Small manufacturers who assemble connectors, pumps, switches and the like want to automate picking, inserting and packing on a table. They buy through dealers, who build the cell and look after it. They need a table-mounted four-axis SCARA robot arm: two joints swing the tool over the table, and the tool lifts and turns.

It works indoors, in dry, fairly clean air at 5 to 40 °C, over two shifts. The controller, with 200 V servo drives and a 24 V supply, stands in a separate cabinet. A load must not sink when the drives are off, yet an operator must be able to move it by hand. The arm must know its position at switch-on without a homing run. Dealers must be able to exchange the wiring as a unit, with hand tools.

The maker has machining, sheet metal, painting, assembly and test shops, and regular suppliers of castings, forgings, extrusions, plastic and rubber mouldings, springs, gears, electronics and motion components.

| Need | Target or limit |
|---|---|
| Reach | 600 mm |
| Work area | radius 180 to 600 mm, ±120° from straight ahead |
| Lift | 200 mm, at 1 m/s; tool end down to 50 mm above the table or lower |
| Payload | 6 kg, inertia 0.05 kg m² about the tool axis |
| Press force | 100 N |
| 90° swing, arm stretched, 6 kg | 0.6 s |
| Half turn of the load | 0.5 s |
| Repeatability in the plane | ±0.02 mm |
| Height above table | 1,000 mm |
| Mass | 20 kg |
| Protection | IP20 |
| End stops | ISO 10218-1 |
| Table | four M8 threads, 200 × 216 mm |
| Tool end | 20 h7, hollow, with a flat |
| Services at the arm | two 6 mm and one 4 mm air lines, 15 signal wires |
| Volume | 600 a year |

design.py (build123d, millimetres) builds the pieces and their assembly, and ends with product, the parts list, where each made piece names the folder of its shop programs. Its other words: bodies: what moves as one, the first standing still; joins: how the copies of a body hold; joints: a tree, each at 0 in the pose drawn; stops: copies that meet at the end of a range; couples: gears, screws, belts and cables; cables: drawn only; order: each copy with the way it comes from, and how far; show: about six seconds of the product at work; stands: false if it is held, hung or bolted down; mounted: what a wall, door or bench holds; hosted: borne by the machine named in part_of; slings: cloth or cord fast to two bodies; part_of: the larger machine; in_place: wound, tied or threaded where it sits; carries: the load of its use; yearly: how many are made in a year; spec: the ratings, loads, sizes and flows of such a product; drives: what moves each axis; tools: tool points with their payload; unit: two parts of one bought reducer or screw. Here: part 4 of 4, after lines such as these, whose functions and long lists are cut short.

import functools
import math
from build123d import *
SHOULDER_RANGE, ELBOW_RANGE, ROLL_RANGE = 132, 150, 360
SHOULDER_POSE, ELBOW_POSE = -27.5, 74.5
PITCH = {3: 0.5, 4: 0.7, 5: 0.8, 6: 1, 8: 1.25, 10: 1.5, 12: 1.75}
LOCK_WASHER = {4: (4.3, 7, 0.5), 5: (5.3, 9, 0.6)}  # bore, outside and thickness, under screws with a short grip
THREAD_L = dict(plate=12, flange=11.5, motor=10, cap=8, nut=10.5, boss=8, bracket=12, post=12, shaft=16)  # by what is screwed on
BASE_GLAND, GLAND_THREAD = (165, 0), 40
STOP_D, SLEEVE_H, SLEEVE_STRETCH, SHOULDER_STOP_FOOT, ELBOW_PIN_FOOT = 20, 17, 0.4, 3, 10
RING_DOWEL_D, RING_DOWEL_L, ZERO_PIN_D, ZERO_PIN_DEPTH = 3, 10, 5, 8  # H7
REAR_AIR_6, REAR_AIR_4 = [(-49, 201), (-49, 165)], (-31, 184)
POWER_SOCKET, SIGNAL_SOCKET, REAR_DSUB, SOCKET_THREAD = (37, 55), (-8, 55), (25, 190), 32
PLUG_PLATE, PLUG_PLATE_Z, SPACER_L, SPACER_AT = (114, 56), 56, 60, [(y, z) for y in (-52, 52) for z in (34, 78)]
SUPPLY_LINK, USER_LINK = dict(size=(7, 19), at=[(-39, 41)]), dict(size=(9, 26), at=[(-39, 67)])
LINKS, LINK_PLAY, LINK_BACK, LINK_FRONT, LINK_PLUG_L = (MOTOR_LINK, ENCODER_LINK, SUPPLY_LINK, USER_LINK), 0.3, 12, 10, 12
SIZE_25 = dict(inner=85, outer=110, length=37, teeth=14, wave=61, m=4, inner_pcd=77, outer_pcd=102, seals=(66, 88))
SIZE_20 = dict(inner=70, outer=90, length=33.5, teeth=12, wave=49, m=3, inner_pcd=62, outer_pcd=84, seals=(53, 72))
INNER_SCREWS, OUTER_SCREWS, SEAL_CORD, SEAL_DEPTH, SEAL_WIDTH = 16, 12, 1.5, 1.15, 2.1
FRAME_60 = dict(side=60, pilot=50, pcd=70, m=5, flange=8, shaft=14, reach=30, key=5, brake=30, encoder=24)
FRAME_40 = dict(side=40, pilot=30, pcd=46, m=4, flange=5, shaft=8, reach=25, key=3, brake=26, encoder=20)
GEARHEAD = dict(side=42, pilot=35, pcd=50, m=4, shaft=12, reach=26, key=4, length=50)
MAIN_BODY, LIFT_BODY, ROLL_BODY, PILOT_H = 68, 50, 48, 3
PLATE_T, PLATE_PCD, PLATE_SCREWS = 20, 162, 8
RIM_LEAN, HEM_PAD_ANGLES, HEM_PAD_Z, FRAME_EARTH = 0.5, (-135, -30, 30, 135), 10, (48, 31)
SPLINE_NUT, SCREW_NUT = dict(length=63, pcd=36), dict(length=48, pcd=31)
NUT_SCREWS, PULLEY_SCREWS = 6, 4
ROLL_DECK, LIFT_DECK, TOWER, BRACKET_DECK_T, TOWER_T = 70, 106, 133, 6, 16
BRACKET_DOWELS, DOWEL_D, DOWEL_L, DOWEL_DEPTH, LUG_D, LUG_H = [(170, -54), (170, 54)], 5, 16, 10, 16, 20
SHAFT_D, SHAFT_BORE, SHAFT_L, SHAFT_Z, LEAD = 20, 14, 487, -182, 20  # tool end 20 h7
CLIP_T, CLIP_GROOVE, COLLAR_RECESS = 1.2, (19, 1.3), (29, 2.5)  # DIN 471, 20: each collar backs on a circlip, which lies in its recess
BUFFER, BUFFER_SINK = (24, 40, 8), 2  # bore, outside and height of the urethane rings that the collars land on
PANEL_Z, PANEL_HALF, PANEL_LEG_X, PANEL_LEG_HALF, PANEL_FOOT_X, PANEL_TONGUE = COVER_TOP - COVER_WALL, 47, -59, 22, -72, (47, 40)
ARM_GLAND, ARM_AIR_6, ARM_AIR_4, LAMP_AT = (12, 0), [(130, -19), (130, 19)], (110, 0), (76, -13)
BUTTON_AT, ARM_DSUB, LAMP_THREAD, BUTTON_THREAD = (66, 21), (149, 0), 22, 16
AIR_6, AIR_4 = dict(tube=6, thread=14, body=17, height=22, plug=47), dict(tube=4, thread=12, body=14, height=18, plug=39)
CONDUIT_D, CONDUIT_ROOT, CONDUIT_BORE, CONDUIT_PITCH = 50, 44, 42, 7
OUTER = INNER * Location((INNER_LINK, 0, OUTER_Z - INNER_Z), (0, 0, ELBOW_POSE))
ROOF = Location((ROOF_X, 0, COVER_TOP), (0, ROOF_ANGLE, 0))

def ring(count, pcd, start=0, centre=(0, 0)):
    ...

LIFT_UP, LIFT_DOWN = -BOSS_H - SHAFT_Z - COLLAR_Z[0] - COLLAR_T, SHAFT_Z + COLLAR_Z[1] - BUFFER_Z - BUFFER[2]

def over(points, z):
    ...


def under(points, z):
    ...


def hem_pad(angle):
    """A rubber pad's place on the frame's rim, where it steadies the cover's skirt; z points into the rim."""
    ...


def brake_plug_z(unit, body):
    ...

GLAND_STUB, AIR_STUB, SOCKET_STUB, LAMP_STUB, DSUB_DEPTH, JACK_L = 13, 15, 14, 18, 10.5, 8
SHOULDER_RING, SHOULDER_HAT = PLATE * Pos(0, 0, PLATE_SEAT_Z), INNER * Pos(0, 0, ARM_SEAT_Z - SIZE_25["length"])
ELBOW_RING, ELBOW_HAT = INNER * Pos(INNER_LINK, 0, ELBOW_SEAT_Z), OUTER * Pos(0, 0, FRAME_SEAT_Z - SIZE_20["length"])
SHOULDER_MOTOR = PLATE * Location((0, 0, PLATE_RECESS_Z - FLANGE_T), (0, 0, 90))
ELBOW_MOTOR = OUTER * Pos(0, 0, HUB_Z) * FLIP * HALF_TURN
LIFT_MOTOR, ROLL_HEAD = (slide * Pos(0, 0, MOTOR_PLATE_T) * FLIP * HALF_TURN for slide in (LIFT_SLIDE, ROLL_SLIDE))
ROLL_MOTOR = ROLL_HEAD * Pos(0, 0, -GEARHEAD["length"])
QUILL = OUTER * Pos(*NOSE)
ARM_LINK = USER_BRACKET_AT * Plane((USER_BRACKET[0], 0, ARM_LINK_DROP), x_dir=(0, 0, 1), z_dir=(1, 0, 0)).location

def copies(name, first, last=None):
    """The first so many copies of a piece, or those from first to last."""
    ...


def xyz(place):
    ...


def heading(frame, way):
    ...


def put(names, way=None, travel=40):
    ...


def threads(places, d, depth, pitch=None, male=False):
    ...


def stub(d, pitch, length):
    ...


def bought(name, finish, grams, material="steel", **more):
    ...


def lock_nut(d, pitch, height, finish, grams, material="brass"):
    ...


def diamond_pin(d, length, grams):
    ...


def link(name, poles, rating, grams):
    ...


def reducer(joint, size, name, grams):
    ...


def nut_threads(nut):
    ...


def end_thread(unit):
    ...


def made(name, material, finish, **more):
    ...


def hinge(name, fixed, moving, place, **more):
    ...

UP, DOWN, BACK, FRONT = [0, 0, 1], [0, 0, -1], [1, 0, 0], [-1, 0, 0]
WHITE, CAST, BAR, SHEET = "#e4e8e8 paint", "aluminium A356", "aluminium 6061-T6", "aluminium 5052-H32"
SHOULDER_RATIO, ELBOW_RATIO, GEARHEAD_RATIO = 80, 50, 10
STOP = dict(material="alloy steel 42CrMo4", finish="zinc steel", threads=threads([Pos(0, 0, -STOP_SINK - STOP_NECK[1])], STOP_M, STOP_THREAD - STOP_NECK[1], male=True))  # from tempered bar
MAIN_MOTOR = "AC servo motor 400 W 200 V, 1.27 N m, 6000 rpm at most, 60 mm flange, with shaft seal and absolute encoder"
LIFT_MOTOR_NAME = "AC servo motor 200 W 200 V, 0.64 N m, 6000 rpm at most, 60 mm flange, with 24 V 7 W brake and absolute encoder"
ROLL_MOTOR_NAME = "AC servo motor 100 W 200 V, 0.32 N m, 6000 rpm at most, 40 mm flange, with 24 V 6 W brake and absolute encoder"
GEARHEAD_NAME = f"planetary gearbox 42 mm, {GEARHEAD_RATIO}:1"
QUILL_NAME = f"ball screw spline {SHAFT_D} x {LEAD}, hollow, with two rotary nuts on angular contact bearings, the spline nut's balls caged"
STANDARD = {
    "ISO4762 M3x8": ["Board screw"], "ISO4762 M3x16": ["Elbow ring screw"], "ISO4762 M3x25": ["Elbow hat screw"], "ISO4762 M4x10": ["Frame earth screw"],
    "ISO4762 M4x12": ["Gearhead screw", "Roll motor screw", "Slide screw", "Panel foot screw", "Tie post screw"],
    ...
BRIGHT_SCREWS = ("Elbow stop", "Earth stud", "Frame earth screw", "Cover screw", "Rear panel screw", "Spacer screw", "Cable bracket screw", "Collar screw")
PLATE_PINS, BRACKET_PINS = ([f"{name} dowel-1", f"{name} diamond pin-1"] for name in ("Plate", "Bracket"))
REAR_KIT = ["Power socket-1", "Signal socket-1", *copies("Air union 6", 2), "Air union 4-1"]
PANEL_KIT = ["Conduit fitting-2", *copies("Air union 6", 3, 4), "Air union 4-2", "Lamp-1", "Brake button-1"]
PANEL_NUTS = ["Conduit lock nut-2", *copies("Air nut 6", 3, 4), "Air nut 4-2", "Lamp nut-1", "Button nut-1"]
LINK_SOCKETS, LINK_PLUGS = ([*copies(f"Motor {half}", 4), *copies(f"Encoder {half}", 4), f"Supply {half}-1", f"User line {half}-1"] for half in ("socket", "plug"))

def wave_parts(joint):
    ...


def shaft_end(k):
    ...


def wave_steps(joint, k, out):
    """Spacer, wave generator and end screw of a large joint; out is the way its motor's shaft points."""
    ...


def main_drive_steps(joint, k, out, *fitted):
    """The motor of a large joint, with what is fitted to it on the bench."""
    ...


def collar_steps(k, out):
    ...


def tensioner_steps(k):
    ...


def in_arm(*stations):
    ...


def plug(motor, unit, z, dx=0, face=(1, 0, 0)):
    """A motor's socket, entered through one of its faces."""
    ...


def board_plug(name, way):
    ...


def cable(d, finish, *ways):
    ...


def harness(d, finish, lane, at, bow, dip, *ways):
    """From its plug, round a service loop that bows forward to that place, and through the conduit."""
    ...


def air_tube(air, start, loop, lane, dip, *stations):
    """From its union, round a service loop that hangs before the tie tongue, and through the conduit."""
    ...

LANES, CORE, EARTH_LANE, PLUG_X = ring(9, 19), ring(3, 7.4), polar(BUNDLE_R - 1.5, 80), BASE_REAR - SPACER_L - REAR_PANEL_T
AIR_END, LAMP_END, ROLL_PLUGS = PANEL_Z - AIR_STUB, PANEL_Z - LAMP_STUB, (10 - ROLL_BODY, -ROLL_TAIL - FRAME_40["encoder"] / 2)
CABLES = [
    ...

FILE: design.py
    cable(4, "grey", in_arm(board_plug("lift", BACK), ((19, -53, 140), (1, -0.3, 0.1)), ((138, -53, 177), BACK)), [["outer arm", *plug(LIFT_MOTOR, FRAME_60, brake_plug_z(FRAME_60, LIFT_BODY))]]),  # lift brake
    cable(4, "grey", in_arm(board_plug("roll", BACK), ((30, -24, 160), (1, -0.1, 0.3))), [["outer arm", *plug(ROLL_MOTOR, FRAME_40, brake_plug_z(FRAME_40, ROLL_BODY))]]),  # roll brake
    cable(4, "grey", in_arm(board_plug("button", BACK), ((35, 23, 165), (1.1, 0.5, 0.7)), ((*BUTTON_AT, LAMP_END), UP))),  # release button, 2 x 0.25 mm2
    cable(4, "grey", in_arm(board_plug("lamp", BACK), ((45, 4, 176), (1, -0.4, 0.4)), ((*LAMP_AT, LAMP_END), UP))),  # lamp, 2 x 0.25 mm2
    harness(5, "grey", CORE[0], USER_LINK["at"][0], (65, -22, 103), 161,
            in_arm(((70, 30, 176), (1, 0.4, 0))), [["outer arm", xyz(ARM_LINK * Pos(0, 0, LINK_FRONT + LINK_PLUG_L)), heading(ARM_LINK, DOWN)]]),  # user lines
    cable(4, "grey", [["outer arm", xyz(ARM_LINK * Pos(0, 0, -LINK_BACK)), heading(ARM_LINK, DOWN)]], in_arm(((*ARM_DSUB, PANEL_Z - DSUB_DEPTH), UP))),  # their tail in the arm
    air_tube(AIR_6, REAR_AIR_6[0], [((96, -48, 175), (-0.3, 0.1, -0.9)), ((114, -21, 137), (0.9, 0.8, 0))], LANES[1], 167,
             ((70, 36, 200), (1.1, 0.3, 0)), ((108, 35, 203), (0.9, -0.3, 0.3)), ((*ARM_AIR_6[1], AIR_END), UP)),
    air_tube(AIR_6, REAR_AIR_6[1], [((116, -63, 134), (-0.3, 0.2, -1.2)), ((141, -32, 100), (1.1, 1, 0.3))], LANES[8], 168,
             ((68, -38, 206), (0.8, -0.5, 0.2)), ((115, -38, 207), (0.6, 0.6, 0.1)), ((*ARM_AIR_6[0], AIR_END), UP)),
    air_tube(AIR_4, REAR_AIR_4, [((110, -32, 168), (-0.3, 0.1, -1)), ((126, -18, 141), (1, 0.6, 0))], LANES[0], 165,
             ((45, 2, 212), BACK), ((80, 2, 222), BACK), ((ARM_AIR_4[0] - 13, 0, 221.5), BACK), ((*ARM_AIR_4, AIR_END), UP))]

product = {
    "name": "Four-axis SCARA robot arm, 600 mm, 6 kg",
    "yearly": 600,
    "pieces": {
        **made("Base", CAST, WHITE), **made("Inner arm", CAST, WHITE), **made("Outer frame", CAST, WHITE), **made("Drive bracket", CAST, "aluminium"),
        **made("Cover", "ABS", "#dfe3ea plastic"), **made("Nose", "ABS", "#26201f plastic"), **made("Nose boss", BAR, WHITE),
        **made("Shoulder plate", BAR, "black anodised"), **made("Motor flange", BAR, "aluminium"), **made("Shoulder cap", SHEET, WHITE),
        **made("Wave spacer", "steel C45", "blackened steel"), **made("Buffer seat", BAR, "aluminium"), **made("Plug plate", SHEET, "aluminium"),
        **made("Shoulder stop", **STOP), **made("Shoulder striker", **STOP, folder="shoulder_stop"), **made("Elbow pin", **STOP), **made("Tie post", BAR, "aluminium"),
        **made("Rear panel", SHEET, WHITE), **made("Cable bracket", SHEET, "aluminium"), **made("User plug bracket", SHEET, "aluminium"), **made("User panel", SHEET, WHITE), **made("Panel post", BAR, "aluminium"),
        **made("Lift plate", "mild steel S235", "zinc steel"), **made("Roll plate", "mild steel S235", "zinc steel"),
        **made("Screw pulley", BAR, "dark grey anodised"), **made("Spline pulley", BAR, "dark grey anodised"), **made("Belt guide", SHEET, "dark grey anodised"),
        "Lift pulley": bought("toothed pulley HTD 20-5M-09, two flanges, anodised, bored 14 H7 with keyway", "aluminium", 32, "aluminium"),
        "Roll pulley": bought("toothed pulley HTD 24-5M-15, two flanges, anodised, bored 12 H7 with keyway", "aluminium", 54, "aluminium"),
        **made("Stop collar", "stainless steel 303", "stainless steel"), **made("Battery board", "FR4", "green plastic"), **made("Brake board", "FR4", "green plastic"),
        "Main motor": bought(MAIN_MOTOR, "black paint", 780), "Main rotor": bought(MAIN_MOTOR, "steel", 260, threads=end_thread(FRAME_60)), "Main encoder": bought(MAIN_MOTOR, "#8c1c1c plastic", 70, "PBT-GF30"),
        "Lift motor": bought(LIFT_MOTOR_NAME, "black paint", 540), "Lift rotor": bought(LIFT_MOTOR_NAME, "steel", 210, threads=end_thread(FRAME_60)),
        "Lift brake": bought(LIFT_MOTOR_NAME, "dark grey paint", 340), "Lift encoder": bought(LIFT_MOTOR_NAME, "#8c1c1c plastic", 70, "PBT-GF30"),
        "Roll motor": bought(ROLL_MOTOR_NAME, "black paint", 300), "Roll rotor": bought(ROLL_MOTOR_NAME, "steel", 90),
        "Roll brake": bought(ROLL_MOTOR_NAME, "dark grey paint", 170), "Roll encoder": bought(ROLL_MOTOR_NAME, "#8c1c1c plastic", 40, "PBT-GF30"),
        "Gearhead case": bought(GEARHEAD_NAME, "steel", 220, threads=threads(over(ring(4, GEARHEAD["pcd"], 45), 0) + under(ring(4, FRAME_40["pcd"], 45), -GEARHEAD["length"]), 4, 10)),
        "Gearhead carrier": bought(GEARHEAD_NAME, "steel", 90, threads=end_thread(GEARHEAD)), "Gearhead sun": bought(GEARHEAD_NAME, "steel", 40),
        **reducer("Shoulder", SIZE_25, f"strain wave reducer size 25, {SHOULDER_RATIO}:1, 82 N m rated, 178 N m peak, hat type with crossed roller bearing and Oldham coupling", (480, 60, 600, 130, 14, 46)),
        **reducer("Elbow", SIZE_20, f"strain wave reducer size 20, {ELBOW_RATIO}:1, 44 N m on average, 73 N m peak, hat type with crossed roller bearing, Oldham coupling and long hub", (280, 30, 350, 70, 14, 65)),
        "Spline shaft": bought(QUILL_NAME, "steel", 565), "Spline nut ring": bought(QUILL_NAME, "steel", 300), "Screw nut ring": bought(QUILL_NAME, "steel", 250),
        "Spline nut": bought(QUILL_NAME, "steel", 370, threads=nut_threads(SPLINE_NUT)), "Screw nut": bought(QUILL_NAME, "steel", 280, threads=nut_threads(SCREW_NUT)),
        "Roll belt": bought("toothed belt HTD 500-5M-15", "black rubber", 28, "rubber CR"), "Lift belt": bought("toothed belt HTD 295-5M-9", "black rubber", 10, "rubber CR"),
        "Conduit": bought(f"corrugated flexible conduit hose {CONDUIT_D} mm", "#1e1a1a plastic", 260, "PA6", flexible=True, tube=CONDUIT_D),
        "Conduit fitting": bought(f"swivelling conduit fitting M{GLAND_THREAD} with retaining clip", "#1e1a1a plastic", 70, "PA6", threads=stub(GLAND_THREAD, 1.5, GLAND_STUB)),
        "Conduit lock nut": lock_nut(GLAND_THREAD, 1.5, 5, "black plastic", 5, "PA6"),
        **{name: part for air, grams in ((AIR_6, 24), (AIR_4, 15)) for name, part in {
            f"Air union {air['tube']}": bought(f"push-in bulkhead union for {air['tube']} mm tube, 1 MPa", "nickel", grams, "brass", threads=stub(air["thread"], 1, AIR_STUB)),
            f"Air plug {air['tube']}": bought(f"blanking plug {air['tube']} mm", "#4a45b0 plastic", 1, "PP"), f"Air nut {air['tube']}": lock_nut(air["thread"], 1, 4, "nickel", 2.5)}.items()},
        "Power socket": bought("keyed circular socket, 14 poles, 250 V 13 A", "nickel", 55, "brass", threads=stub(SOCKET_THREAD, 1.5, SOCKET_STUB)),
        "Signal socket": bought("keyed circular socket, 26 poles, 60 V 3 A", "nickel", 55, "brass", threads=stub(SOCKET_THREAD, 1.5, SOCKET_STUB)),
        "Socket nut": lock_nut(SOCKET_THREAD, 1.5, 4, "nickel", 9),
        "User socket": bought("D-sub socket DA-15, 30 V 1 A", "black plastic", 10, "PBT-GF30"),
        "Jack screw": bought(f"D-sub jack screw M3x{JACK_L}", "nickel", 1, "brass", threads=stub(3, PITCH[3], JACK_L)),
        "Buffer sleeve": bought(f"polyurethane buffer sleeve {STOP_D} x {SLEEVE_H}, 95 Shore A", "#b09540 plastic", 4, "TPU"),
        "Lift buffer": bought("polyurethane damper washer {1} x {0} x {2}, 80 Shore A".format(*BUFFER), "black rubber", 8, "TPU"),
        "Circlip": bought(f"circlip DIN 471 {SHAFT_D} x {CLIP_T}", "blackened steel", 1.3, "spring steel", flexible=True),
        "End washer": bought("wide washer ISO 7094 5.5", "zinc steel", 3.6),
        **{name: bought("ribbed conical lock washer {} x {} x {}".format(*LOCK_WASHER[m]), "zinc steel", grams, "spring steel") for name, m, grams in (("Lock washer", 4, 0.1), ("End lock washer", 5, 0.2))},
        "Nose spring washer": {"bought": "DIN137 M4", "finish": "blackened steel"},
        **dict.fromkeys(("Ring dowel", "Flange dowel"), diamond_pin(RING_DOWEL_D, RING_DOWEL_L, 0.5)), **dict.fromkeys(("Plate diamond pin", "Bracket diamond pin"), diamond_pin(DOWEL_D, DOWEL_L, 2.1)),
        "Spacer": bought(f"hexagon spacer M4 x {SPACER_L}, tapped at both ends", "aluminium", 6, "aluminium", threads=threads(over([(0, 0)], SPACER_L) + under([(0, 0)], 0), 4, THREAD_L["post"])),
        **link("Motor", 4, "600 V 9 A", 3), **link("Encoder", 6, "250 V 5 A", 3), **link("Supply", 4, "in one row, 250 V 5 A", 3), **link("User line", 16, "250 V 2 A", 5),
        **{name: bought("cable tie 3.6 x 150", "black plastic", 1, "PA6", flexible=True) for name in ("Base cable tie", "Arm cable tie")},
        "Star washer": bought("serrated washer DIN 6798 4.3", "zinc steel", 0.2),
        "Lamp": bought("dome indicator lamp, LED 24 V 20 mA", "#c8683c plastic", 18, "PC", threads=stub(LAMP_THREAD, 1, LAMP_STUB)),
        "Lamp nut": lock_nut(LAMP_THREAD, 1, 5, "black plastic", 2, "PA6"),
        "Brake button": bought("push button switch 16 mm, momentary, 24 V 2 A", "black plastic", 10, "PA6", threads=stub(BUTTON_THREAD, 1, LAMP_STUB)),
        "Button nut": lock_nut(BUTTON_THREAD, 1, 3, "nickel", 3),
        "Foot washer": bought("heavy washer DIN 7349 8.4", "blackened steel", 9), "Earth washer": bought("wide washer ISO 7093 5.3", "zinc steel", 1.5),
        **{name: {"bought": size, **({"finish": "zinc steel"} if name in BRIGHT_SCREWS else {}), **({"hosted": True} if name == "Foot bolt" else {})} for size, names in STANDARD.items() for name in names}},
    "bodies": {
        "base": ["Base-1"],
        "shoulder rotor": ["Main rotor-1", "Wave spacer-1", *wave_parts("Shoulder"), *shaft_end(1)],
        "inner arm": ["Inner arm-1", "Shoulder flexspline-1", "Shoulder upper seal-1", *copies("Shoulder hat screw", OUTER_SCREWS), "Grease plug-1", "Shoulder cap-1", *copies("Cap screw", 8), "Shoulder striker-1",
                      "Buffer sleeve-4", *copies("Ring dowel", 2, 3), *copies("Elbow stop", 2), "Elbow circular spline-1", "Elbow crossed rollers-1", "Elbow lower seal-1", *copies("Elbow ring screw", INNER_SCREWS)],
        "outer arm": ["Outer frame-1", "Elbow flexspline-1", "Elbow upper seal-1", *copies("Elbow hat screw", OUTER_SCREWS), "Elbow pin-1", "Buffer sleeve-3", *copies("Hem pad", 4), "Main motor-2", "Main encoder-2", "Ring dowel-4",
                      *copies("Main motor screw", 5, 8), "Motor seal-2", "Spline nut ring-1", "Screw nut ring-1", *copies("Nut ring screw", NUT_SCREWS), "Buffer seat-1", *copies("Buffer seat screw", NUT_SCREWS), *copies("Lift buffer", 2),
                      "Roll belt-1", "Lift belt-1", "Drive bracket-1", *BRACKET_PINS, *copies("Bracket screw", 4), "Lift plate-1", "Lift motor-1", "Lift brake-1", "Lift encoder-1",
                      *copies("Lift motor screw", 4), "Roll plate-1", "Gearhead case-1", *copies("Gearhead screw", 4), "Roll motor-1", "Roll brake-1", "Roll encoder-1", *copies("Roll motor screw", 4),
                      *copies("Slide washer", 8), *copies("Slide screw", 8), *copies("Tension screw", 2), *copies("Tension nut", 2), "Nose boss-1", *copies("Nose boss screw", 3), *copies("Panel post", 2), *copies("Post screw", 2),
                      "User panel-1", *copies("Clinch nut", 3, 8), *copies("Panel foot screw", 2), *copies("Panel top screw", 2), *PANEL_KIT, *PANEL_NUTS, *copies("Air plug 6", 3, 4), "Air plug 4-2", "User socket-2",
                      *copies("Jack screw", 3, 4), *copies("Jack screw nut", 3, 4), *copies("Standoff", 5, 8), "Brake board-1", *copies("Board screw", 5, 8),
                      "User plug bracket-1", *copies("User plug screw", 2), "User line socket-2", "User line plug-2",
                      "Panel earth stud-2", "Panel earth nut-2", *copies("Star washer", 2, 3), "Frame earth screw-1", "Tie post-1", "Tie post screw-1", "Arm cable tie-1", *copies("Lock washer", 7, 9),
                      "Cover-1", *copies("Cover spring washer", 4), *copies("Cover screw", 4), "Nose-1", *copies("Nose spring washer", 2), *copies("Nose screw", 2), "Nose tip screw-1"],
        "elbow rotor": ["Main rotor-2", "Wave spacer-2", *wave_parts("Elbow"), *shaft_end(2)],
        "spline nut": ["Spline nut-1", "Spline pulley-1", *copies("Spline pulley screw", PULLEY_SCREWS)],
        "roll output": ["Gearhead carrier-1", "Roll pulley-1", *shaft_end(4)],
        "roll rotor": ["Roll rotor-1", "Gearhead sun-1"],
        "shaft": ["Spline shaft-1", *copies("Stop collar", 2), *copies("Collar screw", 2), *copies("Circlip", 2)],
        "screw nut": ["Screw nut-1", "Screw pulley-1", "Belt guide-1", *copies("Screw pulley screw", PULLEY_SCREWS)],
        "lift rotor": ["Lift rotor-1", "Lift pulley-1", *shaft_end(3)]},
    "joins": [
        *[[nut, "Cable bracket-1", "press"] for nut in copies("Clinch nut", 2)],
        *[[part, "User panel-1", "press"] for part in [*copies("Clinch nut", 3, 8), *copies("Standoff", 5, 8), "Panel earth stud-2"]],
        *[[part, "Rear panel-1", "press"] for part in [*copies("Standoff", 4), "Panel earth stud-1"]],
        # Dowels and the diamond pins' shanks are m6 in H7, a transition fit, and shut in between two holes
        *[[dowel, "Outer frame-1", "press"] for dowel in [*BRACKET_PINS, "Ring dowel-4"]], *[[dowel, "Inner arm-1", "press"] for dowel in copies("Ring dowel", 2, 3)],
        *[[dowel, "Shoulder plate-1", "press"] for dowel in ("Ring dowel-1", "Flange dowel-1")], *[[dowel, "Base-1", "press"] for dowel in PLATE_PINS],
        *[[f"Air plug {d}-{k}", f"Air union {d}-{k}", "press"] for d, count in ((6, 4), (4, 2)) for k in range(1, count + 1)],  # the union's collet grips the plug
        *[[f"Buffer sleeve-{k}", stop, "press"] for k, stop in enumerate([*copies("Shoulder stop", 2), "Elbow pin-1", "Shoulder striker-1"], 1)],
        *[[pad, "Outer frame-1", "glue"] for pad in copies("Hem pad", 4)], ["Lift buffer-1", "Nose boss-1", "glue"], ["Lift buffer-2", "Buffer seat-1", "glue"],
        *[[socket, "Plug plate-1", "snap"] for socket in LINK_SOCKETS], ["User line socket-2", "User plug bracket-1", "snap"],
        *[[tie, "Cable bracket-1", "tie"] for tie in copies("Base cable tie", 2)], ["Arm cable tie-1", "Tie post-1", "tie"],  # cable ties, each through its eye and round the harness
        *[[collar, "Spline shaft-1", "clamp"] for collar in copies("Stop collar", 2)],
        ["Conduit-1", "Conduit fitting-1", "clamp"]],  # both fittings hold the conduit by a clip in a corrugation, and let it swivel
    "slings": [["Conduit-1", "base", "outer arm"]],  # a springy hose that bends and keeps its arch, and is never taut
    # Folded right back, the shaft reaches the rear of the base: the controller keeps it out of there.
    "joints": [
        hinge("shoulder", "base", "inner arm", SHOULDER_RING, range=[-SHOULDER_RANGE - SHOULDER_POSE, SHOULDER_RANGE - SHOULDER_POSE]),
        hinge("elbow", "inner arm", "outer arm", ELBOW_RING, range=[-ELBOW_RANGE - ELBOW_POSE, ELBOW_RANGE - ELBOW_POSE]),
        hinge("roll", "outer arm", "spline nut", QUILL, range=[-ROLL_RANGE, ROLL_RANGE]),
        # From buffer to buffer; the controller's 200 mm stroke ends 5 mm short of each.
        {"name": "lift", "type": "slide", "on": "spline nut", "moves": "shaft", "at": xyz(QUILL), "axis": UP, "range": [-LIFT_DOWN, LIFT_UP]},
        hinge("shoulder rotor", "base", "shoulder rotor", SHOULDER_MOTOR), hinge("elbow rotor", "outer arm", "elbow rotor", ELBOW_MOTOR),
        hinge("roll output", "outer arm", "roll output", ROLL_HEAD), hinge("roll rotor", "outer arm", "roll rotor", ROLL_MOTOR),
        hinge("screw nut", "outer arm", "screw nut", QUILL * Pos(0, 0, TOWER)), hinge("lift rotor", "outer arm", "lift rotor", LIFT_MOTOR)],
    "stops": [{"joint": "lift", "at": LIFT_UP, "between": ["Stop collar-1", "Lift buffer-1"]}, {"joint": "lift", "at": -LIFT_DOWN, "between": ["Stop collar-2", "Lift buffer-2"]}],
    "couples": [
        {"follows": "shoulder rotor", "drive": "shoulder", "ratio": -SHOULDER_RATIO, "between": ["Shoulder wave generator-1", "Shoulder flexspline-1"], "unit": True},
        {"follows": "elbow rotor", "drive": "elbow", "ratio": -ELBOW_RATIO - 1, "between": ["Elbow wave generator-1", "Elbow circular spline-1"], "unit": True},
        {"follows": "roll output", "drive": "roll", "between": ["Roll pulley-1", "Spline pulley-1"], "belt": "Roll belt-1"},
        {"follows": "roll rotor", "drive": "roll output", "ratio": GEARHEAD_RATIO, "between": ["Gearhead sun-1", "Gearhead carrier-1"], "unit": True},
        # The ratio holds between screw nut and spline nut: in a roll the lift motor also turns the screw nut with the shaft, which keeps its height
        {"follows": "screw nut", "drive": "lift", "ratio": -360 / LEAD, "between": ["Screw nut-1", "Spline shaft-1"], "unit": True},
        {"follows": "lift rotor", "drive": "screw nut", "between": ["Lift pulley-1", "Screw pulley-1"], "belt": "Lift belt-1"}],
    # Shoulder: 1.27 N m x 80 x 0.75. Elbow, and both peaks: what the reducers bear, and the drives are limited to.
    # Lift: 0.64 N m x 1.5 on a 20 mm lead x 0.85, with the nut at 3300 rpm. Roll: 0.32 N m x 15 x 0.85.
    "drives": [
        {"joint": "shoulder", "by": ["Main motor-1", "Main rotor-1"], "rated": 75, "peak": 178, "speed": 375, "brake": False},
        {"joint": "elbow", "by": ["Main motor-2", "Main rotor-2"], "rated": 44, "peak": 73, "speed": 600, "brake": False},
        {"joint": "lift", "by": ["Lift motor-1", "Lift rotor-1"], "rated": 250, "peak": 750, "speed": 1100, "brake": True, "with": "roll"},
        {"joint": "roll", "by": ["Roll motor-1", "Roll rotor-1"], "rated": 4, "peak": 12, "speed": 2000, "brake": True}],
    "tools": [{"on": "Spline shaft-1", "at": xyz(QUILL * Pos(0, 0, SHAFT_Z)), "payload_kg": 6}],
    "cables": CABLES,
    # Screws in metal go in with thread locker, the grease plug with thread sealant; those on cover and nose have a nylon patch.
    "order": [
        put("Base-1"),
        {"group": "cable bracket", "steps": [put("Cable bracket-1"), put(copies("Clinch nut", 2), DOWN, 10)]},
        put("Conduit fitting-1", UP), {"put": ["Conduit lock nut-1"], "path": [[0, 0, -40], [90, 0, 0]]},
        put("@cable bracket", DOWN, 260), put(copies("Cable bracket screw", 2), UP),
        put("Earth stud-1", DOWN, 280), put("Earth washer-1", UP), put("Earth nut-1", UP),
        main_drive_steps("Shoulder", 1, UP, put("Motor flange-1", UP, 60), put(copies("Main motor screw", 4), DOWN, 110), put("Spigot seal-1", UP, 60), *wave_steps("Shoulder", 1, UP)),
        {"group": "shoulder", "steps": [
            put("Shoulder plate-1"), put("Ring dowel-1", UP), put("Flange dowel-1", DOWN), put("Shoulder lower seal-1", UP),
            put(["Shoulder circular spline-1", "Shoulder crossed rollers-1", "Shoulder flexspline-1"], UP),
            put(copies("Shoulder ring screw", INNER_SCREWS), DOWN), put("@Shoulder drive", DOWN, 60), put(copies("Motor flange screw", 4), DOWN, 120)]},
        put(PLATE_PINS, UP), put("@shoulder", UP, 130), put(copies("Shoulder plate screw", PLATE_SCREWS), UP, 70),
        put(copies("Shoulder stop", 2), UP, 50), put(copies("Buffer sleeve", 2), UP), put("Shoulder upper seal-1", UP),
        {"group": "inner arm", "steps": [
            put("Inner arm-1"), put("Ring dowel-2", DOWN, 50), put("Shoulder striker-1", DOWN), put("Buffer sleeve-4", DOWN), put("Ring dowel-3", UP), put(copies("Elbow stop", 2), UP)]},
        put("@inner arm", UP, 60), put(copies("Shoulder hat screw", OUTER_SCREWS), UP), put("Grease plug-1", UP), put("Shoulder cap-1", UP), put(copies("Cap screw", 8), UP),
        main_drive_steps("Elbow", 2, DOWN),
        # The screw nut stays on its shaft from the maker's box on.
        {"group": "quill", "steps": [
            put(["Spline shaft-1", "Screw nut ring-1", "Screw nut-1"]), put("Screw pulley-1", DOWN, 300), put("Belt guide-1", DOWN, 300), put(copies("Screw pulley screw", PULLEY_SCREWS), DOWN, 300)]},
        {"group": "lift drive", "steps": [
            put("Lift plate-1"), *tensioner_steps(1), put(["Lift motor-1", "Lift rotor-1", "Lift brake-1", "Lift encoder-1"], UP), put(copies("Lift motor screw", 4), UP, 120),
            put("Lift pulley-1", DOWN), *(put(part, DOWN) for part in shaft_end(3))]},
        {"group": "roll drive", "steps": [
            put("Roll plate-1"), *tensioner_steps(2), put(["Gearhead case-1", "Gearhead carrier-1", "Gearhead sun-1"], UP), put(copies("Gearhead screw", 4), DOWN),
            put(["Roll motor-1", "Roll rotor-1", "Roll brake-1", "Roll encoder-1"], UP), put(copies("Roll motor screw", 4), UP, 110), put("Roll pulley-1", DOWN), *(put(part, DOWN) for part in shaft_end(4))]},
        # With the motors slid forward, both belts go over the shaft's end and the pulleys' flanges, in view through the bracket's open foot.
        {"group": "bracket", "steps": [
            put("Drive bracket-1"), put("@quill", UP, 330), put("Buffer seat-1", UP, 180), put(copies("Buffer seat screw", NUT_SCREWS), UP, 180), put("Lift buffer-2", UP, 180),
            put("@lift drive", UP, 100), put("@roll drive", UP, 100), {"put": ["Lift belt-1", "Roll belt-1"], "in_place": "threaded"},
            put(copies("Slide washer", 8), UP, 180), put(copies("Slide screw", 8), UP, 180), put(copies("Panel post", 2), UP), put(copies("Post screw", 2), DOWN, 60),
            put("User plug bracket-1", heading(OUTER, (0, 1, 0))), put(copies("User plug screw", 2), heading(OUTER, (0, 1, 0))), put("User line socket-2", heading(OUTER, FRONT))]},
        {"group": "outer frame", "steps": [put("Outer frame-1"), put("Ring dowel-4", DOWN)]},
        {"group": "outer arm", "steps": [
            put(["Elbow circular spline-1", "Elbow crossed rollers-1", "Elbow flexspline-1"]), put("Elbow upper seal-1", UP), put("@outer frame", UP), put(copies("Elbow hat screw", OUTER_SCREWS), UP),
            put("Elbow pin-1", DOWN), put("Buffer sleeve-3", DOWN), *(put(f"Hem pad-{k}", heading(OUTER * hem_pad(angle), DOWN), 10) for k, angle in enumerate(HEM_PAD_ANGLES, 1)),
            put("@Elbow drive", UP, 80), put(copies("Main motor screw", 5, 8), UP, 120),
            # The oval cam enters the flexspline at its open, toothed end, never through the hat. A pin spanner holds it while the end screw is tightened.
            *wave_steps("Elbow", 2, DOWN), put("Star washer-3", UP), put("Frame earth screw-1", UP),
            put(["Spline nut ring-1", "Spline nut-1"], UP, 70), put(copies("Nut ring screw", NUT_SCREWS), UP), put("Spline pulley-1", UP), put(copies("Spline pulley screw", PULLEY_SCREWS), UP),
            # The shaft enters the spline nut, whose balls are caged, and the slack roll belt is guided on through the front window.
            # The shaft is then run up and down before the screw nut's screws are tightened, and the belts are tensioned.
            put(BRACKET_PINS, UP), put("@bracket", UP, 300), put(copies("Bracket screw", 4), DOWN, 50),
            put("Nose boss-1", DOWN, 200), put(copies("Nose boss screw", 3), DOWN, 50), put("Lift buffer-1", DOWN, 150), *collar_steps(1, DOWN), put("Elbow lower seal-1", DOWN)]},
        put("@outer arm", UP, 60), put(copies("Elbow ring screw", INNER_SCREWS), DOWN, 60),
        {"group": "user panel", "steps": [
            put("User panel-1"), put(copies("Clinch nut", 3, 6), DOWN, 10), put(copies("Clinch nut", 7, 8), heading(OUTER * ROOF, DOWN), 10),
            put([*copies("Standoff", 5, 8), "Panel earth stud-2"], heading(OUTER, FRONT), 20), put("Star washer-2", heading(OUTER, BACK), 20), put("Panel earth nut-2", heading(OUTER, BACK), 20),
            put("Brake board-1", heading(OUTER, BACK), 20), put(copies("Board screw", 5, 8), heading(OUTER, BACK), 20), put(PANEL_KIT, UP), put(PANEL_NUTS, DOWN),
            put("User socket-2", UP), put(copies("Jack screw", 3, 4), UP), put(copies("Jack screw nut", 3, 4), DOWN),
            put("Tie post-1", heading(OUTER, BACK), 10), put("Lock washer-9", heading(OUTER, FRONT), 20), put("Tie post screw-1", heading(OUTER, FRONT), 20)]},
        put("@user panel", UP, 260), put(copies("Lock washer", 7, 8), UP, 260), put(copies("Panel foot screw", 2), UP, 260), put(copies("Panel top screw", 2), UP),
        {"group": "cover", "steps": [put("Cover-1"), put("Nose-1", UP, 150), put("Nose tip screw-1", DOWN, 150)]},
        # The harness comes made and tested. It is plugged in and tied in the arm; cover and conduit go on over its small plugs, and it is tied in the base.
        put("User line plug-2", heading(OUTER, FRONT)), {"put": ["Arm cable tie-1"], "in_place": "tied"}, put("@cover", UP, 330), put(copies("Cover spring washer", 4), UP, 60), put(copies("Cover screw", 4), UP, 60),
        *(put(copies(name, 2), heading(OUTER * ROOF, UP), 25) for name in ("Nose spring washer", "Nose screw")),
        *collar_steps(2, UP), put("Conduit-1", UP), {"put": copies("Base cable tie", 2), "in_place": "tied"},
        # The rear panel is wired on the bench, and plugged in while it stands 150 behind the base: every lead and tube has a loop for that.
        {"group": "plug plate", "steps": [put("Plug plate-1"), put(LINK_SOCKETS, FRONT), put(copies("Spacer", 4), BACK), put(copies("Spacer screw", 5, 8), FRONT)]},
        {"group": "rear panel", "steps": [
            put("Rear panel-1"), put([*copies("Standoff", 4), "Panel earth stud-1"], BACK, 20), put("Star washer-1", FRONT), put("Panel earth nut-1", FRONT),
            put("Battery board-1", FRONT), put(copies("Board screw", 4), FRONT), put(REAR_KIT, BACK),
            put([*copies("Socket nut", 2), *copies("Air nut 6", 2), "Air nut 4-1"], FRONT), put("User socket-1", BACK), put(copies("Jack screw", 2), BACK), put(copies("Jack screw nut", 2), FRONT),
            put("@plug plate", FRONT), put(copies("Spacer screw", 4), BACK), put(LINK_PLUGS, FRONT)]},
        put("@rear panel", BACK, 150), put(copies("Lock washer", 6), BACK), put(copies("Rear panel screw", 6), BACK),
        put([*copies("Air plug 6", 2), "Air plug 4-1"], BACK), put([*copies("Air plug 6", 3, 4), "Air plug 4-2"], UP),
        put(copies("Foot washer", 4), UP), put(copies("Foot bolt", 4), UP, 50)],
    "show": [
        {"move": {"shoulder": -15, "elbow": 30, "lift": 60}, "seconds": 0.8}, {"move": {"lift": -115}, "seconds": 0.7}, {"move": {"lift": 60}, "seconds": 0.7},
        {"move": {"shoulder": 45, "elbow": -55, "roll": 180}, "seconds": 1.4}, {"move": {"lift": -115}, "seconds": 0.7}, {"move": {"lift": 60}, "seconds": 0.7},
        {"move": {"shoulder": 0, "elbow": 0, "roll": 0, "lift": 0}, "seconds": 1.2}],
    "carries": [{"on": ["Spline shaft-1"], "newtons": 60}],
    "stands": False, "mounted": ["Base-1", *copies("Foot bolt", 4)], "part_of": "robot cell's table",
    "spec": {"grams": 20000, "ip": 20, "loads": [{"on": "Spline shaft-1", "newtons": 100, "way": UP, "at": xyz(QUILL * Pos(0, 0, SHAFT_Z))}]},
}
